Subject: standard-size servo with metal gears

We sell drives to builders of model cars, model aircraft and small robots. Plastic-geared servos strip on them, so we need a standard-size digital servo with metal gears: a pulse of 1 to 2 ms every 20 ms sets the angle of its shaft. We expect to sell 50,000 a year.

On 6 V it must give 1.86 N m at stall and turn 60° in 0.18 s unloaded. Travel is 90° each way. Our customers fit a 20 mm horn. It must hold 3 kg at the horn's end for long spells in a room at 25 °C, with no more than 0.5 mm of free play there. If a lost signal drives it past its travel, it must stop itself at full torque without damage. Use is dry, with no washing down.

It has to fit what people already own:
- Horns have a 25-tooth, 5.9 mm spline, need 4 mm of it, and are held by an M3 screw.
- The mounting plate has a 41 x 20.7 mm cut-out. Four grommets sit on a 48 x 10 mm pattern, in 4.3 mm seats open to the ends.
- The shaft is centred in the width, 10.2 mm from the middle of that pattern.
- The receiver supplies 4.8 to 6 V through a three-way 2.54 mm plug good for 3 A.

Keep it within 30 mm below the plate's face, 19 mm above it to the shaft's end, 60 mm over the ears, and 70 g.

The maker builds small geared drives. Its finest gear cutter is module 0.3, and it can neither grind nor lap bores under 3 mm.

# The design

**1. What the horn asks of the shaft**

Stall torque at a 20 mm horn is a pull of 1.86 / 0.020 = 93 N. Holding 3 kg takes 29.4 N x 0.020 m = 0.59 N m, so I rate the servo at a third of stall, 0.62 N m, for long spells. The worst cases are stall against a horn and stall against the end stop.

**2. A motor that fills the width**

60° in 0.18 s is 5.8 rad/s. Stall torque times free speed, at a gear efficiency of 76%, asks 1.86 x 5.8 / 0.76 = 14.2 W of the motor. No gear ratio makes up for a motor below that. A brushed can of 17 x 18 mm gives 0.0105 N m x 1,466 rad/s = 15.4 W. It draws 6 V / (2.05 + 0.12) ohms = 2.76 A at stall, within the plug's 3 A.

It stands upright at the end away from the shaft. Laid flat it would need a crown or bevel gear.

**3. Four stages folded over two pins**

The speeds ask for about 250:1. Three stages would need 6.3:1 each: 69 teeth on an 11-tooth pinion, or a 21 mm wheel at module 0.3, in an 18.1 mm room. Four stages fit: 11:48, 12:48 and 11:49 at module 0.3, then 13:42 at module 0.4, together 251.2:1.

- Gears 1 and 3 share a 2 mm pin at x = -0.8. Gear 2 turns on a 1.5 mm pin at x = -9.8, almost above the motor's shaft. Its wheel is a hat over that pin's boss, which lifts its pinion to the top level.
- The 42-tooth wheel clears the case's end wall by 0.2 mm. The 49-tooth wheel clears the output shaft by 0.2 mm.
- The last mesh carries 1.86 / 0.0084 = 221 N. On a 4.0 mm face that is 221 / (4.0 x 0.4) x 2.5 = 345 MPa at the tooth root, too much for brass, so both its gears are case-hardened steel. Wheel 2 sees about 21 N and wheel 1 about 6 N, so these are brass.
- With both of gear 3's meshes loaded, the centre pin bends at about 830 MPa, taken as point loads between the bush faces. It is hardened bearing steel.

**4. Free play without ground bores**

Small bores cannot be finished after hardening. Those of gears 1 and 3 are therefore reamed to 2.02 mm first, and that of gear 2 is drilled to 1.55 mm. I estimate 0.35° of play in the teeth, 0.45° on the pins and 0.1° at the lower bearing: 0.9°, or 0.3 mm at the horn. The pins' share is the price of the bore limit.

**5. An output shaft held above and below its gear**

Plain bushes would add play and friction, so the shaft has two ball bearings: 6 x 10 x 3 mm in the cover, and 6 x 13 x 3.5 mm inside the gear's underside, on a fixed post. Their centres are 7.95 mm apart.

- Upper: the horn gives 93 x 13.85 / 7.95 = 162 N and the gear about 30 N, so about 190 N of a static 218 N.
- Lower: about 270 N of 440 N. The plastic post bends at 270 x 1.75 / 19.7 = 24 MPa at its shoulder, and two gussets carry the force out to the clamped flange.

A 13 mm upper bearing would leave only 0.6 mm of wall in the 14.1 mm boss.

**6. Stopping at 96°**

A peg on the output gear, at 6.4 mm radius, meets two blocks in the top cover at ±96°. The force is 1.86 / 0.0064 = 290 N. The 2.5 mm peg bends at about 270 MPa, and the block sees 290 / (2.5 x 2.0) = 58 MPa. Stopping in the angle sensor would break it. A slip clutch would need height in the train.

**7. Reading the angle at the shaft itself**

A 5 kilohm potentiometer sits under the output, its shaft passing up through the post into a coupler in the gear. A sensor beside the train would need its own gear, whose backlash would enter the reading. Its 220° covers the 192° between stops. A flat on the coupler and a peg on the potentiometer let each fit one way only.

**8. Heat from a long hold**

At the rated torque the motor draws about 0.86 A and loses 0.86² x 2.05 = 1.5 W with a cold winding, about 1.9 W with a hot one. A plastic case would keep that in. The middle of the case is therefore aluminium, with a cradle round 290° of the can and heat-conducting silicone in the 0.05 mm gap. I estimate 55 °C at the can and 85 °C in the winding.

**9. A case in three layers with a clamped gear deck**

An all-aluminium case would need its bearing seats, ears and stops milled. Aluminium serves only where the heat is; PA6-GF30 covers close both ends. An extruded middle cannot have a floor, so a moulded deck carries the gears, motor and potentiometer. It stands in a milled register. The top cover's rim stays 0.12 mm clear of the aluminium, so all six screws clamp the deck. With dry use, the seams have no gaskets.

**10. Board and wires beside the motor**

The board, 18.9 x 17.0 x 1.0 mm, lies under the potentiometer between ribs of deck and bottom cover, with 0.2 mm of play. It compares the pulse with the potentiometer's voltage and drives the motor through an H-bridge. It cuts the drive to a third at 70 °C, or after two seconds blocked. Reversed at full speed, the motor would draw nearly twice its 2.76 A for a moment, too much for the plug. Merely shorted, it would let 3 kg on the horn sink at about 15% of full speed. Against the motion the controller therefore lowers the voltage by the share of full speed that the potentiometer shows: at full speed the bridge only shorts the motor, at half speed it drives with half the voltage. A reversal then draws at most 2.76 x (0.5 + 0.5) = 2.76 A, as at stall, and still lifts the load. Three 22 AWG wires leave through a rubber strain relief that the closed case squeezes by 0.3 mm. The potentiometer's wires have a loop, so the board can be drawn out once the motor's tabs are unsoldered.

**Making 50,000 a year**

- Covers, deck and coupler: injection moulded, with draft on the tall walls.
- Middle case: extruded, sawn, then milled, bored and tapped only where it fits something.
- Output gear and gear 3: metal injection moulded with their teeth, then hardened. The output's bearing seats are ground.
- Wheels 1 and 2 and the three small pinions: turned and hobbed. Pinions 1 and 2 have toothed spigots that bite into their brass wheels.
- Board: etched, placed and reflowed. Pin bushes: turned brass. Pad and label: die-cut. Strain relief: moulded rubber.
- Bought: motor, potentiometer, bearings, pins, bronze bush, screws and plug.

**Assembly and service**

1. Press the pinions into their wheels and onto the motor. Fit end pin, lower bush, motor, wired potentiometer and pad to the deck.
2. Coat the can with silicone and lower the deck into the middle case.
3. Drop in the centre pin, gear 1, gear 2, the output with its coupler and lower bearing, then gear 3. Grease them.
4. Fit the top cover with its bushes and bearing, and drive the two top screws.
5. Solder and stow the board, seat the strain relief, close the bottom with four long screws, and apply the label.

Four screws open the way to the board. With all six out, the top cover lifts and the gears come off upward.

**Check against the brief**

- Stall torque 1.86 N m: 0.0105 x 251.2 x 0.76 = 2.0 N m; to be tested. Dry or dirty gears eat the 8% margin, and so does the lower ratio that the speed needs.
- 60° in 0.18 s: missed. 14,000 / 251.2 = 55.7 rpm gives 0.18 s with no margin, and the gears' drag comes on top. That drag is to be tested and the ratio lowered to suit, at the cost of torque; under 1.86 / (0.0105 x 0.76) = 233:1 it takes a stronger motor, and the plug's 3 A allows one only 3 / 2.76 = 1.09 times as strong.
- 3 kg held for long: torque met on 6 V. With the drive cut to a third and the winding at 85 °C, 2 V / (2.52 + 0.12) ohms = 0.76 A gives 0.76 x 0.0038 x 233 = 0.67 N m against 0.59 N m, and the gears' friction helps a hold. At 4.8 V, 0.54 N m leans on that friction: to be tested. So are temperatures at the lower ratio, where the motor loses up to (251.2 / 233)² = 1.16 times as much.
- Free play 0.5 mm: 0.3 mm at nominal sizes; to be tested at the limits.
- Travel 90° each way: met, stops at 96°.
- Stopping at full torque: not yet shown. The peg's 270 MPa leaves out the sharp corner at its foot, which needs a fillet, and the block's 58 MPa is to be set against the strength of warm, moist PA6-GF30; hits at full speed, which add the rotor's momentum, to be tested.
- Cut-out: met, 40.3 x 20.3 mm at the waist in 41 x 20.7 mm. The lead's boot stands out 2.4 mm and goes through first, at a tilt.
- Below, above, over the ears: met, 26.3, 17.6 and 53.6 mm against 30, 19 and 60 mm, with the ears on the plate. Grommets may lift the servo by up to 1.4 mm before the shaft's end passes 19 mm; the flanges under the ears are still to be measured.
- Grommets, shaft position and plug: met, with open 4.3 mm seats on 48 x 10 mm, the shaft 10.2 mm from their middle, and a three-way 2.54 mm plug for 3 A.
- Horn: met, with an M3 thread 6 mm deep and 4.1 mm of spline at full tooth height. The spline stands 4.6 mm above the boss, because its end chamfer takes 0.5 mm: standing 4.1 mm, it would leave 3.6 mm, short of the 4 mm asked. A horn on all 4 mm clears the boss by 0.1 mm; to be tested with the customers' horns.
- Supply: 2.8 A at stall is within the plug's 3 A. So is a reversal, at no more than that, but only because the controller lowers the voltage by the motor's speed, which slows reversals a little; to be tested, with 3 kg on the horn too, before any servo is sold. At 4.8 V torque and speed fall by about a fifth.
- Control by pulse: to be tested with the controller's program.
- Mass 70 g: estimates run from 56 to 61 g; to be weighed.
- Cutter and bores: met; no gear is finer than module 0.3, and no bore under 3 mm is ground or lapped.

Weak spots: a link on a 12 mm hole overloads the upper bearing at stall; the buyer is still to be asked whether customers use one, which would take a larger bearing and boss. With no clutch, a crash goes straight into the teeth. Its load is to be measured before release, and the last two stages made wider if they strip. The case is not sealed.

**Still to be changed; the model below has neither change**

- Gear ratio, to be chosen once the gears' drag is measured: it holds up release.
- Stop peg: a fillet at its foot.

design.py (build123d, millimetres) builds the pieces and their assembly, and ends with product, the parts list, where each made piece names the folder of its shop programs. Its other words: bodies: what moves as one, the first standing still; joins: how the copies of a body hold; joints: a tree, each at 0 in the pose drawn; couples: gears, screws, belts and cables; cables: drawn only; order: each copy with the way it comes from, and how far; show: about six seconds of the product at work; yearly: how many are made in a year; spec: the ratings, loads, sizes and flows of such a product; drives: what moves each axis; tools: tool points with their payload. Part 1 of 2:

FILE: design.py
"""Standard-size digital metal-gear servo: 1.86 N m and 0.18 s per 60 degrees at 6 V."""

from functools import cache
from math import acos, cos, hypot, pi, radians, sin, tan
from typing import NamedTuple

from build123d import *


class Gear(NamedTuple):
    module: float
    teeth: int
    shift: float
    backlash: float  # taken off each tooth's thickness
    root_r: float = 0.0  # of moulded teeth; the hob rounds the roots of the others

    @property
    def pitch_d(self):
        return self.module * self.teeth

    @property
    def tip_d(self):
        return self.pitch_d + 2 * self.module * (1 + self.shift)

    @property
    def root_d(self):
        return self.pitch_d - 2 * self.module * (1.25 - self.shift)


class Bearing(NamedTuple):
    bore: float
    d: float
    width: float
    inner_land: float
    outer_land: float


def centres(pinion, wheel):
    return (pinion.pitch_d + wheel.pitch_d) / 2


# Four spur stages, 251.2 : 1. The output has 0.9 degrees of free play: 0.35 in the teeth, 0.45 on the pins, 0.1 at the lower bearing
PRESSURE_ANGLE, SHIFT = 20, 0.4
MOTOR_PINION = Gear(0.3, 11, SHIFT, 0.015)
PINION_1, PINION_2 = Gear(0.3, 12, SHIFT, 0.015), Gear(0.3, 11, SHIFT, 0.015)
WHEEL_1 = WHEEL_2 = Gear(0.3, 48, -SHIFT, 0.03)
WHEEL_3, PINION_3 = Gear(0.3, 49, -SHIFT, 0.02, root_r=0.11), Gear(0.4, 13, SHIFT, 0.015, root_r=0.15)
OUTPUT_WHEEL = Gear(0.4, 42, -SHIFT, 0.02, root_r=0.15)

# Axes, along the case's centre plane
OUTPUT_X = 10.2
CENTRE_X = OUTPUT_X - centres(PINION_3, OUTPUT_WHEEL)
END_X = CENTRE_X - centres(PINION_1, WHEEL_2)
MOTOR_X = CENTRE_X - centres(MOTOR_PINION, WHEEL_1)
TRAVEL, STOP_ANGLE = 90, 96  # each way: controlled, and to the hard stop

# Case; all heights count from the underside of the bottom cover
LENGTH, WIDTH, CORNER_R = 40.2, 20.2, 1.5
LOWER_SEAM, UPPER_SEAM = 3.8, 22.3
RIM_Z = UPPER_SEAM + 0.12  # the top cover's rim stays clear of the middle case, so that all six screws clamp the deck
DRAFT, SHOW_DRAFT = 0.5, 1.5
FIT, REGISTER_FIT, SLEEVE_FIT = 0.06, 0.1, 0.3  # a side: in a moulding, in a milled register, and beside extruded faces
END_PLAY = 0.2  # of each gear and of the board
CRUSH = 0.05  # a side, on small ribs that take up play
LEAD_IN = 0.3
CASE_SCREW_X, CASE_SCREW_Y, CASE_SCREW_HOLE = 17.9, 7.9, 2.2
TOP_SCREW_X, TOP_SCREW_Y, TOP_SCREW_HOLE = 3.5, 7.8, 1.8
CORNERS = [(i * CASE_SCREW_X, j * CASE_SCREW_Y) for i in (-1, 1) for j in (-1, 1)]
SIDES = [(TOP_SCREW_X, j * TOP_SCREW_Y) for j in (-1, 1)]

# Top cover, outside
CROWN_Z, CROWN_FROM, CROWN_TO, CROWN_BLEND = 37.4, -3.0, 11.8, 15
LABEL_END_Z, SHAFT_END_Z, EDGE_R = 34.8, 35.1, 0.4
ROOF_Z, ROOF_WIDTH, ROOF_FROM, ROOF_TO = 38.0, 17.4, -15.8, 0.9
ROOF_BEVEL, ROOF_FLARE, ROOF_R = 2.0, 0.5, 0.6  # its foot stands out at the end and at the sides
BOSS_D, BOSS_TOP_D, BOSS_Z, BOSS_BEVEL, SHAFT_HOLE, HOLE_BREAK = 14.1, 11.6, 39.3, 0.8, 6.4, 0.15
NOTCH_W, NOTCH_Z = 3.2, 36.5
LABEL_X, LABEL_L, LABEL_W, LABEL_T, LABEL_R = -8.2, 12.7, 15.8, 0.2, 0.5
# Standard servo mount: four grommet seats on 48 x 10
TAB_SPAN, TAB_W, TAB_Z, TAB_T, TAB_R = 53.6, 17.6, 26.3, 2.6, 1.8
MOUNT_X, MOUNT_Y, SEAT_D, MOUTH_W, MOUTH_R = 48, 10, 4.3, 2.6, 0.4
TAB_RIB_W, TAB_RIB_H, TAB_RIB_L, TAB_EDGE_R = 1.7, 2.0, 3.5, 0.25
FOOT_R = 0.3  # blends at the feet of boss, roof and tabs

# Top cover, inside
ROOM_L, ROOM_W, ROOM_R, CEILING = 38.3, 18.1, 0.5, 1.2
COVER_BOSS_D, PILOT_D, PILOT_DEPTH = 4.0, 1.75, 9.5
COLUMN_W, COLUMN_Y = 3.7, 7.65
HANGING_Z, BUSH_BOSS_D, BEARING_BOSS_D = 34.8, 6.4, 12.6
STOP_Z, STOP_FROM, STOP_CORE_X, STOP_CORE_L, STOP_CORE_W = 32.0, 4.6, 6.9, 2.4, 1.2

# Middle case
SLEEVE_WALL, CHANNEL_D, CHANNEL_BOSS_D, CHANNEL_SLIT, SIDE_BOSS_D, PROFILE_R = 1.3, 2.4, 4.6, 1.8, 3.6, 0.4
CRADLE_D, CRADLE_STOCK, CRADLE_MOUTH = 17.1, 0.3, 35  # the motor's bored seat; its stock a side; degrees that it is open to each side
REGISTER_L, REGISTER_W, REGISTER_DEPTH, REGISTER_R, REGISTER_BREAK = 38, 18, 1.2, 2.5, 0.2  # milled in each end, for the deck and the bottom cover
TOP_THREAD, TOP_TAP_DRILL, TOP_THREAD_DEPTH, TOP_DRILL_DEPTH, TOP_SINK_D = 1.6, 1.25, 5.4, 6.8, 2.0
BORE_L, BORE_W = LENGTH - 2 * SLEEVE_WALL, WIDTH - 2 * SLEEVE_WALL

# Bottom cover
BOTTOM_EDGE_R, RECESS_R, RECESS_DEPTH = 0.4, 1.7, 0.7
FLOOR, BOTTOM_WALL, BLOCK_R = 1.1, 1.5, 2.7
LIP_H, LIP_T, END_LIP_Y, END_LIP_L, SIDE_LIP_X, SIDE_LIP_L = 0.9, 1.0, 4.75, 1.2, -2, 5

# Board, captive between ribs of the deck and of the bottom cover
BOARD_Z, BOARD_T, BOARD_FROM, BOARD_GAP, BOARD_R = 8.6, 1.0, -0.4, SLEEVE_FIT, 0.6
RIB_X, RIB_L, RIB_T = 10.5, 7, 1.15
LEAD_HOLES = [(13.4, y) for y in (-1.8, 0, 1.8)]  # ground, supply, signal
MOTOR_HOLES = [(2.1, y) for y in (-4.0, 4.0)]
POT_HOLES = [(0.6, y) for y in (-1.6, 0, 1.6)]  # ground, wiper, 3.3 V
LEAD_HOLE_D, MOTOR_HOLE_D, POT_HOLE_D = 0.9, 0.8, 0.5

# Gear deck
DECK_UNDER, DECK_TOP = UPPER_SEAM - REGISTER_DEPTH, 23.9
END_BOSS_D, END_BOSS_Z, GEAR_GAP = 6.6, 29.6, 0.2
CHAMBER_D, CHAMBER_Z = 4.7, 25.9
POST_BORE, POST_PLAY, PEDESTAL_D, POST_SHOULDER_D = 3.0, 0.01, 8.6, 7.6
GUSSET_T, GUSSET_Y, GUSSET_END_H = 2.0, 8.4, 0.8
EDGE_RIB_D, EDGE_RIB_X, EDGE_RIB_Y, COVER_RIB_Y = 1.0, 12, 4, 6.3
GATE_ROOM = 0.55  # for the gate's stub, between the deck's motor end and the top cover's wall
DECK_FROM = GATE_ROOM - ROOM_L / 2
HOOK_W, HOOK_T, HOOK_BARB, HOOK_NOSE, WINDOW_W = 3.0, 0.8, 0.3, 1.4, 1.15
FENCE_L, FENCE_T, FENCE_H, FENCE_GAP, FENCE_RIB_D = 8, 1.0, 1.3, 0.2, 1.0

# Gear pins, captive between deck and cover, and their bushes
CENTRE_PIN_D, CENTRE_PIN_L, CENTRE_BORE, BUSH_BORE = 2, 15, 2.02, 2.01  # the gears are reamed before hardening, not lapped after it
END_PIN_D, END_PIN_L, END_PIN_Z, END_PIN_PRESS, END_BORE = 1.5, 9.8, 26.8, 0.015, 1.55  # gear 2's bore is under the smallest reamer, and drilled
BUSH_D, BUSH_L, BUSH_Z, BUSH_PRESS, BUSH_PROUD = 4, 2.3, 34.5, 0.04, 0.1
END_BUSH_L, END_BUSH_Z = 2, HANGING_Z - BUSH_PROUD  # ISO 2795, 1.5 x 4 x 2

# Compound gears. Pinions 1 and 2 are turned down to a toothed spigot, which bites into the brass wheel; gear 3 is one piece
GEAR_1_Z, GEAR_3_Z, GEAR_3_TOP, GEAR_2_TOP = 24.2, 27.5, BUSH_Z - END_PLAY, END_BUSH_Z - END_PLAY
CENTRE_PIN_Z = GEAR_1_Z - BUSH_L
WHEEL_1_Z, WHEEL_1_T = 24.3, 1.1
WHEEL_2_Z, WHEEL_2_T, HAT_D, HAT_BORE, HAT_Z, HAT_WEB = 25.8, 1.3, 9.0, 7.1, 31.3, 1.6
WHEEL_3_Z, DISH_FROM, DISH_TO, DISH_DEPTH = 32.0, 6.8, 11.6, 1.0
WHEEL_BORE, BITE, BREAK = 3.5, 0.09, 0.1
# The motor's knurl grips the pinion's plain collar, so that the press does not stretch the roots of its teeth
MOTOR_PINION_Z, MOTOR_PINION_L, MOTOR_PINION_BORE, COLLAR_D, COLLAR_L = 22.5, 3.1, 1.5, 2.75, 1.5  # the bore is drilled, not reamed

# Output gear; standard 25-tooth servo spline with an M3 horn thread
SPLINE_TEETH, SPLINE_D, SPLINE_ROOT_D, SPLINE_LAND = 25, 5.9, 5.25, 0.1
SPLINE_CHAMFER, TIP_Z, METAL_DRAFT = 0.5, 43.9, 0.3  # 4.1 mm of spline at full tooth height above the boss
HORN_THREAD, HORN_TAP_DRILL, HORN_THREAD_DEPTH, HORN_HOLE_DEPTH, HORN_SINK = 3, 2.5, 6, 7.6, 0.2
OUTPUT_Z, OUTPUT_T, SHOULDER_D, RELIEF = 27.6, 4.0, 6.5, 0.3
SOCKET_D, SOCKET_FLAT, SOCKET_L, COUPLER_PRESS, COUPLER_RIB_D = 4.8, 1.8, 2.6, 0.06, 0.6  # the one flat faces the stop peg
PEG_R, PEG_D, PEG_H = 6.4, 2.5, 2.5  # the stop peg is moulded with the gear

# Two ball bearings. At stall with a 20 mm horn the upper one (MR106ZZ) takes 190 N of its static 218, the lower one (686) 270 N of 440.
# The lower one is bought with 13 to 20 um of radial play, of which its seat takes 7, and 11 at the limit
UPPER_BEARING, LOWER_BEARING = Bearing(6, 10, 3, 7.0, 8.8), Bearing(6, 13, 3.5, 8.0, 11.4)
UPPER_BEARING_Z, LOWER_BEARING_Z = 35.0, 26.8
UPPER_SEAT_D, LOWER_SEAT_D, JOURNAL_D = UPPER_BEARING.d - 0.04, LOWER_BEARING.d - 0.01, UPPER_BEARING.bore - 0.01  # tight in the cover, N5 in the gear, g5 on the shaft

# Motor
MOTOR_D, MOTOR_L, MOTOR_BOSS_D, MOTOR_BOSS_H, MOTOR_SHAFT_D, MOTOR_KNURL_D = 17, 18, 5, 1.0, 1.5, 1.59
MOTOR_SCREW_Y, MOTOR_THREAD, MOTOR_THREAD_DEPTH, MOTOR_TAB_Y, MOTOR_TAB_H = 5, 1.6, 2.9, 5.5, 1.5
ARMATURE_D, ARMATURE_L, ARMATURE_TOP, COMMUTATOR_D, COMMUTATOR_L = 11.5, 9.5, -3.5, 3.5, 3.5

# Potentiometer and its insulating pad
POT_SIDE, POT_H, POT_BUSH_D, POT_BUSH_H, POT_SHAFT_D, POT_FLAT, POT_SHAFT_TOP = 11, 6, 4.5, 1.2, 2.5, 0.65, 32.8
POT_PEG_AT, POT_PEG_D, POT_PEG_H = (3.4, 3.4), 1.2, 1.0  # it fits the deck one way only
LUG_X, LUG_PITCH, LUG_H = 4.6, 2.5, 1.2
FOAM_L, FOAM_W, FOAM_T, FOAM_R, FOAM_X = 8, 9, 1, 1, -1.0

# Lead
LEAD_Z, WIRE_D = 3.5, 1.6
SQUEEZE = 0.3  # the closed case presses the rubber neck onto the wires
NECK_W, NECK_H, FLANGE_W, FLANGE_H, FLANGE_T, BOOT_L = 6.8, 3.4, 8.0, 4.6, 1.1, 2.4
PLUG_X, PLUG_L, PLUG_W, PLUG_H, PLUG_PITCH = 74, 14, 7.9, 2.6, 2.54

# Screws: thread, length, head diameter, head height; the small heads are those of JCIS 10-70
TOP_SCREW = (1.6, 20, 2.8, 0.8)
CASE_SCREW = (2, 28, 3.0, 0.6)
MOTOR_SCREW = (1.6, 5, 3.2, 1.3)

UP = (Align.CENTER, Align.CENTER, Align.MIN)
DOWN = (Align.CENTER, Align.CENTER, Align.MAX)
DRILL_POINT = 0.3  # of the diameter, at 118 degrees


def level(z):
    return Plane.XY.offset(z)


def lean(height, angle=DRAFT):
    return height * tan(radians(angle))


def half_pitch(gear):
    return 180 / gear.teeth


def polar(r, angle):
    return r * cos(angle), r * sin(angle)


def drafted(outline, height, angle=DRAFT):
    """A level outline drawn up or down with draft; a negative angle widens it."""
    way = Vector(0, 0, 1 if height > 0 else -1)
    with BuildPart() as prism:
        extrude(outline, amount=abs(height), dir=way)
        draft(prism.faces().filter_by(Axis.Z, reverse=True), Plane(outline.center(), z_dir=way), angle)
    return prism.part


def toothed(gear):
    """The outline of an involute gear, with a tooth on +X."""
    pressure = radians(PRESSURE_ANGLE)
    base, root, tip = gear.pitch_d / 2 * cos(pressure), gear.root_d / 2, gear.tip_d / 2
    thickness = pi / 2 + 2 * gear.shift * tan(pressure) - gear.backlash / gear.module

    def flank(r, side):
        roll = acos(base / r)
        return polar(r, side * (thickness / gear.teeth + tan(pressure) - pressure - tan(roll) + roll))

    foot = max(base, root + 1.2 * gear.root_r)
    with BuildSketch() as tooth:
        with BuildLine():
            for side in (1, -1):
                ThreePointArc(flank(foot, side), flank((foot + tip) / 2, side), flank(tip, side))
            ThreePointArc(flank(tip, 1), (tip, 0), flank(tip, -1))
            Polyline(flank(foot, 1), (0, 0), flank(foot, -1))
        make_face()
    with BuildSketch() as outline:
        Circle(root)
        with PolarLocations(0, gear.teeth):
            add(tooth.sketch)
        if gear.root_r:
            fillet([v for v in outline.vertices() if hypot(v.X, v.Y) < root + 0.01], gear.root_r)
    return outline.sketch


def section(*points):
    """Half the section of a round piece, as (diameter, height) corners."""
    with BuildSketch(Plane.XZ) as half:
        with BuildLine():
            Polyline([(d / 2, z) for d, z in points], close=True)
        make_face()
    return half.sketch


def bore_wall(d, z0, z1, edge=BREAK):
    """The corners of a bore with broken edges, from its top to its bottom."""
    return (d + 2 * edge, z1), (d, z1 - edge), (d, z0 + edge), (d + 2 * edge, z0)


def corner_patches(r):
    """The four corners of the case, out from a radius round each case screw."""
    with BuildSketch() as patches:
        for x, y in CORNERS:
            with Locations((x * (1 + r / CASE_SCREW_X), y * (1 + r / CASE_SCREW_Y))):
                RectangleRounded(4 * r, 4 * r, r)
    return patches.sketch


def side_slots(width):
    """Two round-ended slots from the top screws out through the sides."""
    with BuildSketch() as slots:
        for x, y in SIDES:
            SlotCenterPoint((x, y * 1.5), (x, y), width)
    return slots.sketch


def flatted(d, flat):
    with BuildSketch() as outline:
        Circle(d / 2)
        with Locations((flat, 0)):
            Rectangle(d, d, align=(Align.MIN, Align.CENTER), mode=Mode.SUBTRACT)
    return outline.sketch


def bush_outline(length):
    """The corners of a pin's bush, from its thrust face at z = 0 to the end that enters its seat."""
    return (BUSH_D, 0), (BUSH_D, length - LEAD_IN), (BUSH_D - 2 * LEAD_IN, length)


def bush_seat(length, pin_d=None):
    """The seat of such a bush, with end play for a pin beyond it."""
    d = BUSH_D - BUSH_PRESS
    with BuildPart() as seat:
        revolve(section((0, BUSH_PROUD), (d + LEAD_IN, BUSH_PROUD), (d, BUSH_PROUD + LEAD_IN), (d, length - LEAD_IN), (BUSH_D - 2 * LEAD_IN, length), (0, length)))
        if pin_d:
            with Locations((0, 0, length)):
                Cylinder(pin_d / 2 + BREAK, RELIEF, align=UP)
    return seat.part


def crown(drop=0.0):
    """The side view of the top cover, which ramps up from both ends."""
    with BuildSketch(Plane.XZ) as side:
        with BuildLine():
            end = LENGTH / 2 + 0.2
            ridge = [(-end, LABEL_END_Z), (CROWN_FROM, CROWN_Z), (CROWN_TO, CROWN_Z), (end, SHAFT_END_Z)]
            Polyline((-end, 0), *[(x, z - drop) for x, z in ridge], (end, 0), close=True)
        make_face()
        fillet(side.vertices().group_by(Axis.Y)[-1], CROWN_BLEND - drop)
    return side.sketch


def roof(inset=0.0):
    """The foot and the top of the bevelled roof that carries the label."""
    outlines = []
    for z, bevel, flare in ((LABEL_END_Z, ROOF_BEVEL, ROOF_FLARE), (ROOF_Z, 0, 0)):
        x0, x1 = ROOF_FROM - bevel + inset, ROOF_TO + flare - inset
        with BuildSketch(level(z - 1.5 * inset if bevel else z - inset)) as outline:
            with Locations(((x0 + x1) / 2, 0)):
                RectangleRounded(x1 - x0, ROOF_WIDTH + 2 * (flare - inset), ROOF_R)
        outlines.append(outline.sketch)
    return outlines


@cache
def cover_skin():
    """The top cover as it is seen from outside. The mould parts at the tabs' underside."""
    swell = lean(TAB_Z - RIM_Z)
    with BuildPart() as shell:
        with BuildSketch(level(TAB_Z)) as waist:
            RectangleRounded(LENGTH + 2 * swell, WIDTH + 2 * swell, CORNER_R + swell)
        extrude(amount=ROOF_Z - TAB_Z, taper=SHOW_DRAFT)
        extrude(crown(), amount=WIDTH, both=True, mode=Mode.INTERSECT)
        rim = [e for e in shell.edges() if e.bounding_box().min.Z > TAB_Z + 1 and not (e.length > WIDTH - 1 and abs(e.center().Y) < 1)]
        fillet(rim, EDGE_R)
        extrude(waist.sketch, amount=RIM_Z - TAB_Z, taper=DRAFT)
    with BuildPart() as label_roof:
        loft(roof(), ruled=True)
        fillet(label_roof.edges().group_by(Axis.Z)[-1], EDGE_R)
    with BuildPart() as tabs:
        with BuildSketch(level(TAB_Z), mode=Mode.PRIVATE) as plan:
            RectangleRounded(TAB_SPAN, TAB_W, TAB_R)
            with GridLocations(MOUNT_X, MOUNT_Y, 2, 2):
                Circle(SEAT_D / 2, mode=Mode.SUBTRACT)
            with GridLocations(TAB_SPAN, MOUNT_Y, 2, 2):
                Rectangle(TAB_SPAN - MOUNT_X, MOUTH_W, mode=Mode.SUBTRACT)
            fillet([v for v in plan.vertices() if abs(abs(abs(v.Y) - MOUNT_Y / 2) - MOUTH_W / 2) < 0.01], MOUTH_R)
        add(drafted(plan.sketch, TAB_T, 1))
        fillet(tabs.edges().group_by(Axis.Z)[-1], TAB_EDGE_R)
    with BuildPart() as boss:
        foot_d = BOSS_D + 2 * lean(BOSS_Z - BOSS_BEVEL - SHAFT_END_Z, SHOW_DRAFT)
        revolve(section((0, SHAFT_END_Z), (foot_d, SHAFT_END_Z), (BOSS_D, BOSS_Z - BOSS_BEVEL), (BOSS_TOP_D, BOSS_Z), (0, BOSS_Z)))
        fillet(boss.edges().filter_by(GeomType.CIRCLE).sort_by(Axis.Z)[1:], 2 * EDGE_R)
        with Locations((0, 0, BOSS_Z)):
            Cone(SHAFT_HOLE / 2, SHAFT_HOLE / 2 + HOLE_BREAK, HOLE_BREAK, align=DOWN, mode=Mode.SUBTRACT)
    with BuildPart() as ribs:
        with BuildSketch(Plane.XZ):
            with BuildLine():
                root, tip, face = LENGTH / 2 - 0.1, LENGTH / 2 + TAB_RIB_L, TAB_Z + TAB_T
                run = (tip - root) / TAB_RIB_H  # the slope runs out 1 mm deep in tab and wall
                Polyline((-tip - run, face - 1), (-root + run, face + TAB_RIB_H + 1), (root - run, face + TAB_RIB_H + 1), (tip + run, face - 1), close=True)
            make_face()
        extrude(amount=TAB_RIB_W / 2, both=True)
        fillet(ribs.edges().filter_by(Axis.X, reverse=True).filter_by(Axis.Y, reverse=True), TAB_EDGE_R)
    with BuildPart() as skin:
        add(shell.part)
        add(label_roof.part)
        fillet(skin.edges(Select.NEW), FOOT_R)
        with Locations((OUTPUT_X, 0, 0)):
            add(boss.part)
        fillet(skin.edges(Select.NEW), FOOT_R)
        add([tabs.part, ribs.part])
        with BuildSketch(Plane.XZ):
            wall = LENGTH / 2 + swell - lean(TAB_T + FOOT_R, SHOW_DRAFT)
            with Locations((0, face)):
                Rectangle(2 * (wall + FOOT_R), 2 * FOOT_R)
            with Locations((0, face + FOOT_R)), GridLocations(2 * (wall + FOOT_R), 0, 2, 1):
                Circle(FOOT_R, mode=Mode.SUBTRACT)
        extrude(amount=WIDTH / 2 - CORNER_R - TAB_EDGE_R, both=True)
        extrude(level(NOTCH_Z) * side_slots(NOTCH_W), amount=ROOF_Z - NOTCH_Z, mode=Mode.SUBTRACT)
        with BuildSketch(level(ROOF_Z)):
            with Locations((LABEL_X, 0)):
                RectangleRounded(LABEL_L + 0.2, LABEL_W + 0.2, LABEL_R)
        extrude(amount=-LABEL_T, mode=Mode.SUBTRACT)
    return skin.part


def stop_blocks():
    """Two cored blocks, backed by the top screws' columns, that cradle the stop peg at the ends of its way."""
    with BuildLine() as way:
        CenterArc((OUTPUT_X, 0), PEG_R, -STOP_ANGLE, 2 * STOP_ANGLE)
    with BuildSketch(level(STOP_Z)) as blocks:
        with Locations((STOP_FROM, 0)):
            Rectangle(OUTPUT_X + PEG_R * cos(radians(STOP_ANGLE)) - STOP_FROM, WIDTH, align=(Align.MIN, Align.CENTER))
        Rectangle(LENGTH, UPPER_BEARING.d, mode=Mode.SUBTRACT)
        SlotArc(way.edge(), PEG_D + 0.1, mode=Mode.SUBTRACT)
        with Locations((OUTPUT_X, 0)):
            Circle(UPPER_BEARING.d / 2 + LEAD_IN + 0.1, mode=Mode.SUBTRACT)
        with Locations((CENTRE_X, 0)):
            Circle(WHEEL_3.tip_d / 2 + GEAR_GAP + 0.1, mode=Mode.SUBTRACT)
        with Locations((STOP_CORE_X, 0)), GridLocations(0, ROOM_W, 1, 2):
            RectangleRounded(STOP_CORE_L, 2 * STOP_CORE_W, PROFILE_R, mode=Mode.SUBTRACT)
    return blocks.sketch


@cache
def cover_room():
    """All that is hollow in the top cover."""
    pocket_top, tall = UPPER_BEARING_Z + UPPER_BEARING.width, ROOF_Z - DECK_TOP
    with BuildPart() as rib:
        revolve(section((0, RIM_Z), (EDGE_RIB_D - 2 * LEAD_IN, RIM_Z), (EDGE_RIB_D, RIM_Z + LEAD_IN), (EDGE_RIB_D + 2 * lean(ROOF_Z - RIM_Z - LEAD_IN), ROOF_Z), (0, ROOF_Z)))
    with BuildPart() as room:
        with BuildSketch(level(RIM_Z)):
            RectangleRounded(ROOM_L, ROOM_W, ROOM_R)
        extrude(amount=ROOF_Z - RIM_Z, taper=DRAFT)
        extrude(crown(CEILING), amount=WIDTH, both=True, mode=Mode.INTERSECT)
        loft(roof(CEILING), ruled=True)
        # Corner bosses and the top screws' columns press the deck onto the middle case
        with Locations(level(DECK_TOP)), Locations(*CORNERS):
            Cone(COVER_BOSS_D / 2, COVER_BOSS_D / 2 + lean(tall), tall, align=UP, mode=Mode.SUBTRACT)
        with BuildSketch(level(DECK_TOP)):
            with Locations((TOP_SCREW_X, 0)), GridLocations(0, 2 * COLUMN_Y + COLUMN_W, 1, 2):
                Rectangle(COLUMN_W, COLUMN_W)
        extrude(amount=tall, taper=-DRAFT, mode=Mode.SUBTRACT)
        with BuildSketch(level(HANGING_Z)):
            with Locations(*SIDES):
                Circle(NOTCH_W / 2 + 0.9)
        extrude(amount=ROOF_Z - HANGING_Z, mode=Mode.SUBTRACT)
        with Locations((CENTRE_X, 0, BUSH_Z + BUSH_PROUD), (END_X, 0, END_BUSH_Z + BUSH_PROUD)):
            Cylinder(BUSH_BOSS_D / 2, ROOF_Z - BUSH_Z, align=UP, mode=Mode.SUBTRACT)
        with Locations((OUTPUT_X, 0, UPPER_BEARING_Z)):
            Cylinder(BEARING_BOSS_D / 2, UPPER_BEARING.width, align=UP, mode=Mode.SUBTRACT)
        add([drafted(block, ROOF_Z - STOP_Z, -DRAFT) for block in stop_blocks().faces()], mode=Mode.SUBTRACT)
        # Two crush ribs beside the corner bosses bear on the deck's motor end
        with Locations((DECK_FROM + CRUSH - EDGE_RIB_D / 2, 0)), GridLocations(0, 2 * COVER_RIB_Y, 1, 2):
            add(rib.part, mode=Mode.SUBTRACT)
        # Seats and holes
        with BuildPart(mode=Mode.PRIVATE) as pocket:
            revolve(section((0, UPPER_BEARING_Z), (UPPER_SEAT_D + 2 * LEAD_IN, UPPER_BEARING_Z), (UPPER_SEAT_D, UPPER_BEARING_Z + LEAD_IN), (UPPER_SEAT_D, pocket_top),
                            (UPPER_BEARING.outer_land, pocket_top), (UPPER_BEARING.outer_land, pocket_top + RELIEF), (SHAFT_HOLE, pocket_top + RELIEF),
                            (SHAFT_HOLE, BOSS_Z - HOLE_BREAK), (0, BOSS_Z - HOLE_BREAK)))
        with Locations((OUTPUT_X, 0, 0)):
            add(pocket.part)
        with Locations((CENTRE_X, 0, BUSH_Z)):
            add(bush_seat(BUSH_L, CENTRE_PIN_D))
        with Locations((END_X, 0, END_BUSH_Z)):
            add(bush_seat(END_BUSH_L, END_PIN_D))
        with Locations(level(DECK_TOP)):
            with Locations(*CORNERS):
                Cone(PILOT_D / 2, PILOT_D / 2 - lean(PILOT_DEPTH), PILOT_DEPTH, align=UP)
                Cone(CASE_SCREW[0] / 2 + 0.05, PILOT_D / 2 - 0.05, LEAD_IN, align=UP)
            with Locations(*SIDES):
                Cone(TOP_SCREW_HOLE / 2 + 0.05, TOP_SCREW_HOLE / 2 + 0.05 - lean(NOTCH_Z - DECK_TOP), NOTCH_Z - DECK_TOP, align=UP)
    return room.part


def make_top_cover():
    with BuildPart() as cover:
        add(cover_skin())
        add(cover_room(), mode=Mode.SUBTRACT)
    return cover.part


def sleeve_profile():
    """The extruded section: the motor's cradle with stock for boring, four open screw channels, and two bosses for the top screws."""
    inside, outside = CRADLE_D / 2 - CRADLE_STOCK, CRADLE_D / 2 + SLEEVE_WALL
    with BuildLine() as cradle:
        CenterArc((MOTOR_X, 0), (inside + outside) / 2, CRADLE_MOUTH, 360 - 2 * CRADLE_MOUTH)
    with BuildSketch() as room:
        with Locations((MOTOR_X, 0)):
            Rectangle(BORE_L / 2 - MOTOR_X, BORE_W, align=(Align.MIN, Align.CENTER))
            Circle(CRADLE_D / 2)
        SlotArc(cradle.edge(), outside - inside, mode=Mode.SUBTRACT)
        add(corner_patches(CHANNEL_BOSS_D / 2), mode=Mode.SUBTRACT)
        add(side_slots(SIDE_BOSS_D), mode=Mode.SUBTRACT)
        fillet([v for v in room.vertices() if v.X > BORE_L / 2 - 0.01 or abs(v.Y) > BORE_W / 2 - 0.01], 2 * PROFILE_R)
    with BuildSketch() as profile:
        RectangleRounded(LENGTH, WIDTH, CORNER_R)
        add(room.sketch, mode=Mode.SUBTRACT)
        for x, y in CORNERS:
            inward = Vector(-x / CASE_SCREW_X, -y / CASE_SCREW_Y) * CHANNEL_BOSS_D / 3
            SlotCenterPoint(Vector(x, y) + inward, (x, y), CHANNEL_SLIT, mode=Mode.SUBTRACT)
        with Locations(*CORNERS):
            Circle(CHANNEL_D / 2, mode=Mode.SUBTRACT)
    return profile.sketch


def make_middle_case():
    """The motor's heat sink. Both registers and the cradle are cut to size; nothing else fits closely."""
    with BuildPart() as register:
        with BuildSketch():
            RectangleRounded(REGISTER_L, REGISTER_W, REGISTER_R)
        extrude(amount=-REGISTER_DEPTH)
        with BuildSketch():
            RectangleRounded(REGISTER_L + 2 * REGISTER_BREAK, REGISTER_W + 2 * REGISTER_BREAK, REGISTER_R + REGISTER_BREAK)
        extrude(amount=-REGISTER_BREAK, taper=45)
    with BuildPart() as sleeve:
        extrude(level(LOWER_SEAM) * sleeve_profile(), amount=UPPER_SEAM - LOWER_SEAM)
        chamfer([edge for end in sleeve.faces().filter_by(Axis.Z) for edge in end.outer_wire().edges()], BREAK)
        with Locations(level(UPPER_SEAM), level(LOWER_SEAM).reverse()):
            add(register.part, mode=Mode.SUBTRACT)
        with Locations((MOTOR_X, 0, DECK_UNDER)):
            Cylinder(CRADLE_D / 2, DECK_UNDER - LOWER_SEAM, align=DOWN, mode=Mode.SUBTRACT)
            Cone(CRADLE_D / 2, CRADLE_D / 2 + LEAD_IN, LEAD_IN, align=DOWN, mode=Mode.SUBTRACT)
        with Locations(level(DECK_UNDER)), Locations(*SIDES):
            Cylinder(TOP_THREAD / 2, TOP_THREAD_DEPTH, align=DOWN, mode=Mode.SUBTRACT)
            Cylinder(TOP_TAP_DRILL / 2, TOP_DRILL_DEPTH, align=DOWN, mode=Mode.SUBTRACT)
            Cone(0, TOP_SINK_D / 2, DRILL_POINT * TOP_SINK_D, align=DOWN, mode=Mode.SUBTRACT)
        with Locations((LENGTH / 2, 0, LEAD_Z)):
            Box(4 * SLEEVE_WALL, NECK_W, NECK_H, mode=Mode.SUBTRACT)
    return sleeve.part


SPIGOT_L, SPIGOT_W = REGISTER_L - 2 * REGISTER_FIT, REGISTER_W - 2 * REGISTER_FIT


def side_ribs(x, length, thickness, across=BORE_W - 2 * SLEEVE_FIT):
    """Two ribs along the long walls of the middle case."""
    with BuildSketch() as ribs:
        with Locations((x, 0)), GridLocations(0, across - thickness, 1, 2):
            Rectangle(length, thickness)
    return ribs.sketch


def bottom_skin():
    with BuildPart() as skin:
        with BuildSketch(level(LOWER_SEAM)):
            RectangleRounded(LENGTH, WIDTH, CORNER_R)
        extrude(amount=-LOWER_SEAM, taper=SHOW_DRAFT)
        fillet(skin.edges().group_by(Axis.Z)[0], BOTTOM_EDGE_R)
        extrude(corner_patches(RECESS_R), amount=RECESS_DEPTH, mode=Mode.SUBTRACT)
    return skin.part


def make_bottom_cover():
    with BuildPart() as tray:
        with BuildSketch(level(LOWER_SEAM)):
            RectangleRounded(LENGTH - 2 * BOTTOM_WALL, WIDTH - 2 * BOTTOM_WALL, ROOM_R)
            add(corner_patches(BLOCK_R), mode=Mode.SUBTRACT)
        extrude(amount=FLOOR - LOWER_SEAM, taper=1)
    with BuildPart() as cover:
        add(bottom_skin())
        add(tray.part, mode=Mode.SUBTRACT)
        # Lips that enter the middle case's register, and two ribs under the board, which are one with the walls up to the rim
        with BuildSketch(level(FLOOR)):
            add(side_ribs(SIDE_LIP_X, SIDE_LIP_L, LIP_T, SPIGOT_W))
            with GridLocations(SPIGOT_L - LIP_T, 2 * END_LIP_Y, 2, 2):
                Rectangle(LIP_T, END_LIP_L)
        extrude(amount=LOWER_SEAM + LIP_H - FLOOR, taper=DRAFT)
        chamfer(cover.edges().group_by(Axis.Z)[-1], LEAD_IN)
        extrude(level(FLOOR) * side_ribs(RIB_X, RIB_L, LIP_T, SPIGOT_W), amount=LOWER_SEAM - FLOOR, taper=DRAFT)
        extrude(level(FLOOR) * side_ribs(RIB_X, RIB_L, RIB_T), amount=BOARD_Z - FLOOR, taper=DRAFT)
        chamfer(cover.edges().group_by(Axis.Z)[-1].filter_by(Axis.X).group_by(lambda e: abs(e.center().Y))[-1], LEAD_IN)
        with Locations(*CORNERS):
            Cylinder(CASE_SCREW_HOLE / 2, LOWER_SEAM, align=UP, mode=Mode.SUBTRACT)
        with Locations((LENGTH / 2, 0, LEAD_Z)):
            Box(4 * BOTTOM_WALL, NECK_W, NECK_H, mode=Mode.SUBTRACT)
    return cover.part


POT_UNDER = DECK_UNDER - POT_H
POST_TOP = LOWER_BEARING_Z + LOWER_BEARING.width
HOOK_X, BARB_Z = POT_SIDE / 2 + FIT, POT_UNDER - 0.1
FOOT_BUSH = Location((CENTRE_X, 0, GEAR_1_Z), (180, 0, 0))


def hook_windows():
    """The way of the mould's two fingers, down through the deck to the hooks' barbs."""
    with BuildPart() as windows:
        with BuildSketch(level(BARB_Z)):
            with Locations((OUTPUT_X, 0)), GridLocations(2 * HOOK_X - WINDOW_W, 0, 2, 1):
                Rectangle(WINDOW_W, HOOK_W + 0.4)
        extrude(amount=DECK_TOP - BARB_Z, taper=-DRAFT)
    return windows.part


def pinion_chamber():
    """The motor's pilot and the room of its pinion, which opens toward gear 1."""
    with BuildPart() as chamber:
        pilot_d, pilot_top = MOTOR_BOSS_D + FIT, DECK_UNDER + MOTOR_BOSS_H + 0.1
        revolve(section((0, DECK_UNDER), (pilot_d + 2 * LEAD_IN, DECK_UNDER), (pilot_d, DECK_UNDER + LEAD_IN), (pilot_d, pilot_top),
                        (CHAMBER_D, pilot_top), (CHAMBER_D - 2 * lean(CHAMBER_Z - pilot_top, 1), CHAMBER_Z), (0, CHAMBER_Z)))
    return chamber.part


def post_bore():
    """The potentiometer's pilot, the way of its shaft, and the hole for its peg."""
    with BuildPart() as bore:
        pilot_d, pilot_top = POT_BUSH_D + FIT, DECK_UNDER + POT_BUSH_H + 0.1
        revolve(section((0, DECK_UNDER), (pilot_d + 2 * LEAD_IN, DECK_UNDER), (pilot_d, DECK_UNDER + LEAD_IN), (pilot_d, pilot_top),
                        (POST_BORE + 2 * lean(POST_TOP - pilot_top), pilot_top), (POST_BORE, POST_TOP), (0, POST_TOP)))
        with Locations((*POT_PEG_AT, DECK_UNDER)):
            Cylinder(POT_PEG_D / 2 + BREAK, POT_PEG_H + RELIEF, align=UP)
    return bore.part


def deck_outline(length, width):
    """Cut clear of the six screws that pass it, and short at the motor's end, where it is gated."""
    with BuildSketch() as outline:
        Rectangle(length, width)
        with Locations((DECK_FROM, 0)):
            Rectangle(LENGTH, WIDTH, align=(Align.MAX, Align.CENTER), mode=Mode.SUBTRACT)
        add(corner_patches(CHANNEL_D / 2), mode=Mode.SUBTRACT)
        add(side_slots(TOP_SCREW_HOLE + 0.1), mode=Mode.SUBTRACT)
    return outline.sketch


def make_gear_deck():
    boss_h, post_d, pedestal_z = END_BOSS_Z - DECK_TOP, LOWER_BEARING.bore - POST_PLAY, LOWER_BEARING_Z - RELIEF
    with BuildPart() as sweep_1:  # nothing overhangs gear 1, which drops straight onto its pin
        with Locations((CENTRE_X, 0, DECK_TOP)):
            swept = WHEEL_1.tip_d / 2 + GEAR_GAP
            Cone(swept, swept + lean(boss_h), boss_h, align=UP)
    with BuildPart() as end_boss:
        with Locations((END_X, 0, DECK_TOP)):
            Cone(END_BOSS_D / 2, END_BOSS_D / 2 - lean(boss_h, 1), boss_h, align=UP)
        add(sweep_1.part, mode=Mode.SUBTRACT)
    with BuildPart() as post:
        # Two gussets carry the last mesh's force out to the clamped flange
        with BuildSketch(Plane.YZ):
            with BuildLine():
                half = [(PEDESTAL_D / 2 - 0.5, pedestal_z), (GUSSET_Y, DECK_TOP + GUSSET_END_H), (GUSSET_Y + lean(GUSSET_END_H, 1), DECK_TOP)]
                Polyline(*half, *[(-y, z) for y, z in reversed(half)], close=True)
            make_face()
        extrude(amount=GUSSET_T / 2, both=True)
        draft(post.faces().filter_by(Axis.X), level(DECK_TOP), 1)
        revolve(section((0, DECK_TOP), (PEDESTAL_D, DECK_TOP), (PEDESTAL_D - 2 * lean(pedestal_z - DECK_TOP, 1), pedestal_z), (POST_SHOULDER_D, pedestal_z), (POST_SHOULDER_D, LOWER_BEARING_Z),
                        (post_d, LOWER_BEARING_Z), (post_d, POST_TOP - LEAD_IN), (post_d - LEAD_IN, POST_TOP), (0, POST_TOP)))
        with Locations((-OUTPUT_X, 0, 0)):
            add(sweep_1.part, mode=Mode.SUBTRACT)
    with BuildPart() as hook:
        with BuildSketch(Plane.XZ):
            with BuildLine():
                back, nose = HOOK_X + HOOK_T, BARB_Z - HOOK_NOSE
                Polyline((HOOK_X, DECK_UNDER), (HOOK_X, BARB_Z), (POT_SIDE / 2 - HOOK_BARB, BARB_Z), (POT_SIDE / 2 - HOOK_BARB, BARB_Z - 0.4),
                         (HOOK_X + 0.1, nose), (back, nose), (back + lean(DECK_UNDER - nose), DECK_UNDER), close=True)
            make_face()
        extrude(amount=HOOK_W / 2, both=True)
        draft(hook.faces().filter_by(Axis.Y), level(DECK_UNDER).reverse(), DRAFT)
        mirror(about=Plane.YZ)
    with BuildPart() as fence_rib:
        Cylinder(FENCE_RIB_D / 2, FENCE_H, align=DOWN)
        chamfer(fence_rib.edges().sort_by(Axis.Z)[0], LEAD_IN)
    with BuildPart() as edge_rib:
        Cylinder(EDGE_RIB_D / 2, DECK_TOP - LEAD_IN - RIM_Z, align=UP)
        chamfer(edge_rib.edges().sort_by(Axis.Z)[-1], LEAD_IN)
    with BuildPart() as deck:
        # The flange's crush ribs centre the top cover without play; the spigot stands on the floor of the middle case's register
        add(drafted(level(RIM_Z) * deck_outline(ROOM_L - 2 * FIT, ROOM_W - 2 * FIT), DECK_TOP - RIM_Z, 1))
        chamfer(deck.edges().group_by(Axis.Z)[-1].filter_by(GeomType.LINE).filter_by(lambda e: e.length > 5), LEAD_IN)
        rib_inset = EDGE_RIB_D + 2 * (lean(DECK_TOP - RIM_Z) - CRUSH)
        with Locations(level(RIM_Z)), GridLocations(2 * EDGE_RIB_X, ROOM_W - rib_inset, 2, 2):
            add(edge_rib.part)
        with Locations(((ROOM_L - rib_inset) / 2, 0, RIM_Z)), GridLocations(0, 2 * EDGE_RIB_Y, 1, 2):
            add(edge_rib.part)
        extrude(level(RIM_Z) * deck_outline(SPIGOT_L, SPIGOT_W), amount=DECK_UNDER - RIM_Z)
        chamfer(deck.edges().group_by(Axis.Z)[0].filter_by(GeomType.LINE).filter_by(lambda e: e.length > 5), LEAD_IN)
        extrude(level(DECK_UNDER) * side_ribs(RIB_X, RIB_L, RIB_T), amount=BOARD_Z + BOARD_T + END_PLAY - DECK_UNDER, taper=DRAFT)
        chamfer(deck.edges().group_by(Axis.Z)[0].filter_by(Axis.X).group_by(lambda e: abs(e.center().Y))[-1], LEAD_IN)
        # The crush ribs of two fences keep the potentiometer from turning, and two hooks keep it up
        with BuildSketch(level(DECK_UNDER)):
            with Locations((OUTPUT_X, 0)), GridLocations(0, POT_SIDE + 2 * FENCE_GAP + FENCE_T, 1, 2):
                Rectangle(FENCE_L, FENCE_T)
        extrude(amount=-FENCE_H, taper=1)
        with Locations((OUTPUT_X, 0, DECK_UNDER)), GridLocations(FENCE_L - 2 * FENCE_RIB_D, POT_SIDE - 2 * CRUSH + FENCE_RIB_D, 2, 2):
            add(fence_rib.part)
        add(end_boss.part)
        with Locations((OUTPUT_X, 0, 0)):
            add([hook.part, post.part])
            add(post_bore(), mode=Mode.SUBTRACT)
        add(hook_windows(), mode=Mode.SUBTRACT)
        with Locations((CENTRE_X, 0, DECK_TOP)):
            Cylinder(BUSH_BOSS_D / 2, GEAR_1_Z - BUSH_PROUD - DECK_TOP, align=UP)
        with Locations(FOOT_BUSH):
            add(bush_seat(BUSH_L), mode=Mode.SUBTRACT)
        with Locations((MOTOR_X, 0, 0)):
            add(pinion_chamber(), mode=Mode.SUBTRACT)
        with Locations((MOTOR_X, 0, DECK_UNDER)), GridLocations(0, 2 * MOTOR_SCREW_Y, 1, 2):
            Cylinder(TOP_SCREW_HOLE / 2, DECK_TOP - DECK_UNDER, align=UP, mode=Mode.SUBTRACT)
        with Locations((END_X, 0, END_BOSS_Z)):
            Cylinder((END_PIN_D - END_PIN_PRESS) / 2, END_BOSS_Z - END_PIN_Z, align=DOWN, mode=Mode.SUBTRACT)
            Cone((END_PIN_D - END_PIN_PRESS) / 2, END_PIN_D / 2 + BREAK, 2 * BREAK, align=DOWN, mode=Mode.SUBTRACT)
    return deck.part


# Heights on the output gear count from the wheel's underside
SEAT_L = POST_TOP - OUTPUT_Z
SOCKET_FROM = SEAT_L + RELIEF
JOURNAL_FROM, JOURNAL_TO = UPPER_BEARING_Z - END_PLAY - OUTPUT_Z, UPPER_BEARING_Z + UPPER_BEARING.width + LEAD_IN - OUTPUT_Z


def spline_outline():
    with BuildSketch() as outline:
        Polygon(*[polar(d / 2, 2 * pi * (tooth + turn) / SPLINE_TEETH + side * SPLINE_LAND / d)
                  for tooth in range(SPLINE_TEETH) for turn, d in ((0, SPLINE_D), (0.5, SPLINE_ROOT_D)) for side in (-1, 1)], align=None)
    return outline.sketch


def output_pocket(stock=0.0):
    """Under the output gear: the lower bearing's seat, less stock for grinding, and the coupler's socket."""
    with BuildPart() as pocket:
        revolve(section((0, 0), (LOWER_SEAT_D + LEAD_IN, 0), (LOWER_SEAT_D - 0.7 * stock, LEAD_IN), (LOWER_SEAT_D - stock, SEAT_L),
                        (LOWER_BEARING.outer_land, SEAT_L), (LOWER_BEARING.outer_land, SOCKET_FROM), (0, SOCKET_FROM)))
        extrude(level(SOCKET_FROM) * flatted(SOCKET_D, SOCKET_FLAT), amount=SOCKET_L)
    return pocket.part


def output_blank(stock=0.0):
    """Wheel, stop peg, shoulder, journal with stock for grinding, spline, and the core hole of the horn thread."""
    tip = TIP_Z - OUTPUT_Z
    with BuildPart() as splined:
        add(drafted(level(JOURNAL_TO) * spline_outline(), tip - JOURNAL_TO, METAL_DRAFT))
        revolve(section((SPLINE_D - 2 * SPLINE_CHAMFER, tip), (SPLINE_D + 2 * SPLINE_CHAMFER, tip), (SPLINE_D + 2 * SPLINE_CHAMFER, tip - 2 * SPLINE_CHAMFER)), mode=Mode.SUBTRACT)
    with BuildPart() as blank:
        extrude(toothed(OUTPUT_WHEEL), amount=OUTPUT_T)
        with Locations((PEG_R, 0, OUTPUT_T)):
            Cone(PEG_D / 2, PEG_D / 2 - lean(PEG_H), PEG_H, align=UP)
        chamfer(blank.edges().sort_by(Axis.Z)[-1], BREAK)
        revolve(section((0, OUTPUT_T), (SHOULDER_D + 2 * lean(JOURNAL_FROM - OUTPUT_T, METAL_DRAFT), OUTPUT_T), (SHOULDER_D, JOURNAL_FROM), (JOURNAL_D + stock, JOURNAL_FROM),
                        (JOURNAL_D + 0.7 * stock, JOURNAL_TO - LEAD_IN), (SPLINE_D + 0.02, JOURNAL_TO), (0, JOURNAL_TO)))
        add(splined.part)
        revolve(section((0, tip), (HORN_THREAD + 2 * HORN_SINK, tip), (HORN_TAP_DRILL, tip - HORN_SINK - (HORN_THREAD - HORN_TAP_DRILL) / 2),
                        (HORN_TAP_DRILL, tip - HORN_HOLE_DEPTH), (0, tip - HORN_HOLE_DEPTH - DRILL_POINT * HORN_TAP_DRILL)), mode=Mode.SUBTRACT)
    return blank.part


def make_output_gear():
    with BuildPart() as gear:
        add(output_blank())
        add(output_pocket(), mode=Mode.SUBTRACT)
        with Locations((0, 0, TIP_Z - OUTPUT_Z)):
            Cylinder(HORN_THREAD / 2, HORN_THREAD_DEPTH, align=DOWN, mode=Mode.SUBTRACT)
    return gear.part


def pinion(gear, face, spigot_l, bore_d):
    """A pinion whose teeth run on, turned down, as its spigot."""
    spigot_d, outside = WHEEL_BORE + BITE, gear.tip_d + 1
    with BuildPart() as part:
        extrude(toothed(gear), amount=spigot_l + face)
        revolve(section((spigot_d - 2 * BREAK, 0), (spigot_d, 2 * BREAK), (spigot_d, spigot_l), (outside, spigot_l), (outside, 0)), mode=Mode.SUBTRACT)
        Cylinder(bore_d / 2, spigot_l + face, align=UP, mode=Mode.SUBTRACT)
        Cone(bore_d / 2 + BREAK, bore_d / 2, BREAK, align=UP, mode=Mode.SUBTRACT)
    return part.part


# Teeth, their width, the spigot's length, the bore
PINION_1_SIZES = (PINION_1, GEAR_3_Z - WHEEL_1_Z - WHEEL_1_T, WHEEL_1_Z + WHEEL_1_T - GEAR_1_Z, CENTRE_BORE)
PINION_2_SIZES = (PINION_2, GEAR_2_TOP - HAT_Z, HAT_Z - END_BOSS_Z, END_BORE)


def make_pinion_1():
    return pinion(*PINION_1_SIZES)


def make_pinion_2():
    return pinion(*PINION_2_SIZES)


def make_wheel_1():
    with BuildPart() as wheel:
        extrude(toothed(WHEEL_1), amount=WHEEL_1_T)
        revolve(section((0, 0), (0, WHEEL_1_T), *bore_wall(WHEEL_BORE, 0, WHEEL_1_T)[:2], (WHEEL_BORE, 0)), mode=Mode.SUBTRACT)
    return wheel.part


def make_wheel_2():
    """A hat that covers the end pin's boss and lifts its pinion to the top level."""
    top = HAT_Z - WHEEL_2_Z
    with BuildPart() as hat:
        extrude(toothed(WHEEL_2), amount=WHEEL_2_T)
        revolve(section((0, WHEEL_2_T), (HAT_D, WHEEL_2_T), (HAT_D, top - LEAD_IN), (HAT_D - 2 * LEAD_IN, top), (0, top)))
        revolve(section((0, 0), (0, top), *bore_wall(WHEEL_BORE, top - HAT_WEB, top)[:2], (WHEEL_BORE, top - HAT_WEB), (HAT_BORE, top - HAT_WEB), (HAT_BORE, 0)), mode=Mode.SUBTRACT)
    return hat.part


def make_gear_3(bore_d=CENTRE_BORE):
    """Dished wheel and pinion in one, standing on the wheel's flat back as in the furnace.."""
    face, length, slope = GEAR_3_TOP - WHEEL_3_Z, GEAR_3_TOP - GEAR_3_Z, 2 * lean(DISH_DEPTH, 10)
    with BuildPart() as gear:
        extrude(toothed(WHEEL_3), amount=face)
        extrude(toothed(PINION_3).rotate(Axis.Z, half_pitch(PINION_3)), amount=length)
        revolve(section((DISH_FROM, face), (DISH_FROM + slope, face - DISH_DEPTH), (DISH_TO - slope, face - DISH_DEPTH), (DISH_TO, face)), mode=Mode.SUBTRACT)
        revolve(section((0, 0), (0, length), *bore_wall(bore_d, 0, length, BREAK + (CENTRE_BORE - bore_d) / 2)), mode=Mode.SUBTRACT)
    return gear.part


def make_motor_pinion():
    """Pressed on, collar first, until it is flush with the shaft's end."""
    with BuildPart() as part:
        Cylinder(COLLAR_D / 2, COLLAR_L, align=UP)
        extrude(level(COLLAR_L) * toothed(MOTOR_PINION), amount=MOTOR_PINION_L - COLLAR_L)
        Cylinder(MOTOR_PINION_BORE / 2, MOTOR_PINION_L, align=UP, mode=Mode.SUBTRACT)
        Cone(MOTOR_PINION_BORE / 2 + BREAK, MOTOR_PINION_BORE / 2, BREAK, align=UP, mode=Mode.SUBTRACT)
    return part.part

def make_pin_bush():
    """Knurled."""
    with BuildPart() as bush:
        revolve(section(*bush_outline(BUSH_L), (BUSH_BORE, BUSH_L), (BUSH_BORE, 1.5 * BREAK), (BUSH_BORE + 3 * BREAK, 0)))
    return bush.part


def coupler_blank():
    with BuildPart() as blank:
        extrude(flatted(SOCKET_D + COUPLER_PRESS, SOCKET_FLAT + COUPLER_PRESS / 2), amount=SOCKET_L)
        chamfer(blank.edges().group_by(Axis.Z)[-1], LEAD_IN)
    return blank.part


def make_coupler():
    """Pressed into the output gear, where its one flat lets it in one way only. It turns the potentiometer's flatted shaft, and two crush ribs take up the play.."""
    with BuildPart() as rib:
        Cylinder(COUPLER_RIB_D / 2, SOCKET_L - LEAD_IN, align=DOWN)
        chamfer(rib.edges().sort_by(Axis.Z)[0], 2 * BREAK)
    with BuildPart() as coupler:
        add(coupler_blank())
        extrude(flatted(POT_SHAFT_D + 0.02, POT_FLAT + 0.1), amount=SOCKET_L, mode=Mode.SUBTRACT)
        chamfer(coupler.faces().sort_by(Axis.Z)[0].inner_wires()[0].edges(), 2 * BREAK)
        with Locations((POT_FLAT - CRUSH + COUPLER_RIB_D / 2, 0, SOCKET_L)), GridLocations(0, 2 * COUPLER_RIB_D, 1, 2):
            add(rib.part)
    return coupler.part


RELIEF_FROM, RELIEF_TO = LENGTH / 2 - BOTTOM_WALL - FIT, LENGTH / 2


def lead_way(x0, x1):
    with BuildPart() as way:
        with BuildSketch(Plane.YZ.offset(x0)):
            SlotOverall(3 * WIRE_D, WIRE_D)
        extrude(amount=x1 - x0)
    return way.part


def make_strain_relief():
    """About the lead's centre line."""
    with BuildPart() as relief:
        with BuildSketch(Plane.YZ.offset(RELIEF_FROM)):
            RectangleRounded(FLANGE_W, FLANGE_H, 0.8)
        extrude(amount=-FLANGE_T)
        with BuildSketch(Plane.YZ.offset(RELIEF_FROM)):
            RectangleRounded(NECK_W, NECK_H + SQUEEZE, 0.2)
        extrude(amount=RELIEF_TO - RELIEF_FROM)
        with BuildSketch(Plane.YZ.offset(RELIEF_TO)):
            RectangleRounded(FLANGE_W, FLANGE_H, 1.2)
        extrude(amount=BOOT_L, taper=12)
        add(lead_way(RELIEF_FROM - FLANGE_T, RELIEF_TO + BOOT_L), mode=Mode.SUBTRACT)
    return relief.part


def board_outline():
    with BuildSketch() as outline:
        Rectangle(BORE_L - 2 * BOARD_GAP, BORE_W - 2 * BOARD_GAP)
        add(corner_patches(CHANNEL_BOSS_D / 2 + BOARD_GAP), mode=Mode.SUBTRACT)
        add(side_slots(SIDE_BOSS_D + 2 * BOARD_GAP), mode=Mode.SUBTRACT)
        with Locations((TOP_SCREW_X, 0)), GridLocations(0, 2 * (TOP_SCREW_Y - SIDE_BOSS_D / 2 - BOARD_GAP) + WIDTH, 1, 2):
            Rectangle(LENGTH, WIDTH, align=(Align.MAX, Align.CENTER), mode=Mode.SUBTRACT)
        with Locations((BOARD_FROM, 0)):
            Rectangle(LENGTH, WIDTH, align=(Align.MAX, Align.CENTER), mode=Mode.SUBTRACT)
        outer = outline.sketch.bounding_box()
        fillet([v for v in outline.vertices() if min(v.X - outer.min.X, outer.max.X - v.X, outer.max.Y - abs(v.Y)) < 0.01], BOARD_R)
    return outline.sketch


def make_board():
    with BuildPart() as board:
        extrude(board_outline(), amount=BOARD_T)
        for holes, d in ((LEAD_HOLES, LEAD_HOLE_D), (MOTOR_HOLES, MOTOR_HOLE_D), (POT_HOLES, POT_HOLE_D)):
            with Locations(*holes):
                Hole(d / 2)
    return board.part


def make_label():
    with BuildPart() as label:
        with BuildSketch():
            RectangleRounded(LABEL_L, LABEL_W, LABEL_R)
        extrude(amount=LABEL_T)
    return label.part


def make_insulating_pad():
    """Keeps the wires and the board's parts off the potentiometer."""
    with BuildPart() as pad:
        with BuildSketch():
            RectangleRounded(FOAM_L, FOAM_W, FOAM_R)
        extrude(amount=FOAM_T)
    return pad.part


# Bought parts

def make_motor():
    """Can with its magnets, bearing bosses and solder tabs; the mounting face is z = 0."""
    with BuildPart() as motor:
        Cylinder(MOTOR_D / 2, MOTOR_L, align=DOWN)
        fillet(motor.edges().filter_by(GeomType.CIRCLE), 0.5)
        Cylinder(MOTOR_BOSS_D / 2, MOTOR_BOSS_H, align=UP)
        with Locations((0, 0, -MOTOR_L)):
            Cylinder(MOTOR_BOSS_D / 2, MOTOR_BOSS_H, align=DOWN)
            with GridLocations(0, 2 * MOTOR_TAB_Y, 1, 2):
                Box(0.3, 1.6, MOTOR_TAB_H, align=DOWN)
        with GridLocations(0, 2 * MOTOR_SCREW_Y, 1, 2):
            Cylinder(MOTOR_THREAD / 2, MOTOR_THREAD_DEPTH, align=DOWN, mode=Mode.SUBTRACT)
        journal, room, top, bottom = MOTOR_SHAFT_D + 0.04, ARMATURE_D + 0.5, ARMATURE_TOP + 0.5, 1.2 - MOTOR_L
        revolve(section((0, -MOTOR_L), (journal, -MOTOR_L), (journal, bottom), (room, bottom), (room, top), (journal, top), (journal, MOTOR_BOSS_H), (0, MOTOR_BOSS_H)), mode=Mode.SUBTRACT)
    return motor.part


def make_motor_rotor():
    """Shaft with its knurl, three-pole armature and commutator."""
    with BuildPart() as rotor:
        with Locations((0, 0, -MOTOR_L)):
            Cylinder(MOTOR_SHAFT_D / 2, MOTOR_L + MOTOR_PINION_Z + MOTOR_PINION_L - DECK_UNDER, align=UP)
        chamfer(rotor.edges().sort_by(Axis.Z)[-1], 2 * BREAK)
        with Locations((0, 0, MOTOR_PINION_Z - DECK_UNDER)):
            Cylinder(MOTOR_KNURL_D / 2, COLLAR_L - BREAK, align=UP)
        with BuildSketch(level(ARMATURE_TOP)):
            Circle(ARMATURE_D / 2)
            with PolarLocations(ARMATURE_D / 2, 3):
                SlotOverall(ARMATURE_D / 2, 1.2, mode=Mode.SUBTRACT)
        extrude(amount=-ARMATURE_L)
        with Locations((0, 0, ARMATURE_TOP - ARMATURE_L)):
            Cylinder(COMMUTATOR_D / 2, COMMUTATOR_L, align=DOWN)
    return rotor.part


def make_potentiometer():
    """The mounting face is z = 0."""
    with BuildPart() as pot:
        with BuildSketch():
            RectangleRounded(POT_SIDE, POT_SIDE, 1)
        extrude(amount=-POT_H)
        Cylinder(POT_BUSH_D / 2, POT_BUSH_H, align=UP)
        with Locations(POT_PEG_AT):
            Cylinder(POT_PEG_D / 2, POT_PEG_H, align=UP)
        with Locations((LUG_X, 0, -POT_H)), GridLocations(0, LUG_PITCH, 1, 3):
            Box(0.3, 1.0, LUG_H, align=DOWN)
        with Locations((0, 0, 1 - POT_H)):
            Cylinder(POT_SHAFT_D / 2 + 0.02, POT_H + POT_BUSH_H, align=UP, mode=Mode.SUBTRACT)
    return pot.part


def make_potentiometer_shaft():
    flat_from = OUTPUT_Z + SOCKET_FROM - 0.4 - DECK_UNDER
    with BuildPart() as shaft:
        with Locations((0, 0, 1 - POT_H)):
            Cylinder(POT_SHAFT_D / 2, flat_from + POT_H - 1, align=UP)
        extrude(level(flat_from) * flatted(POT_SHAFT_D, POT_FLAT), amount=POT_SHAFT_TOP - DECK_UNDER - flat_from)
        chamfer(shaft.edges().group_by(Axis.Z)[-1], 2 * BREAK)
    return shaft.part


def inner_ring(bearing):
    with BuildPart() as ring:
        revolve(section((bearing.inner_land, 0), (bearing.inner_land, bearing.width), *bore_wall(bearing.bore, 0, bearing.width)))
    return ring.part


def outer_ring(bearing):
    """With its balls and cage."""
    _, d, width, inner_land, outer_land = bearing
    with BuildPart() as ring:
        revolve(section((outer_land, 0), (d - 2 * BREAK, 0), (d, BREAK), (d, width - BREAK), (d - 2 * BREAK, width), (outer_land, width),
                        (outer_land, width - 0.2), (inner_land + 0.06, width - 0.2), (inner_land + 0.06, 0.2), (outer_land, 0.2)))
    return ring.part


def make_end_bush():
    with BuildPart() as bush:
        revolve(section(*bush_outline(END_BUSH_L), *bore_wall(END_PIN_D + 0.01, 0, END_BUSH_L)))
    return bush.part


def needle(d, length):
    with BuildPart() as pin:
        Cylinder(d / 2, length, align=UP)
        chamfer(pin.edges().filter_by(GeomType.CIRCLE), 0.15)
    return pin.part
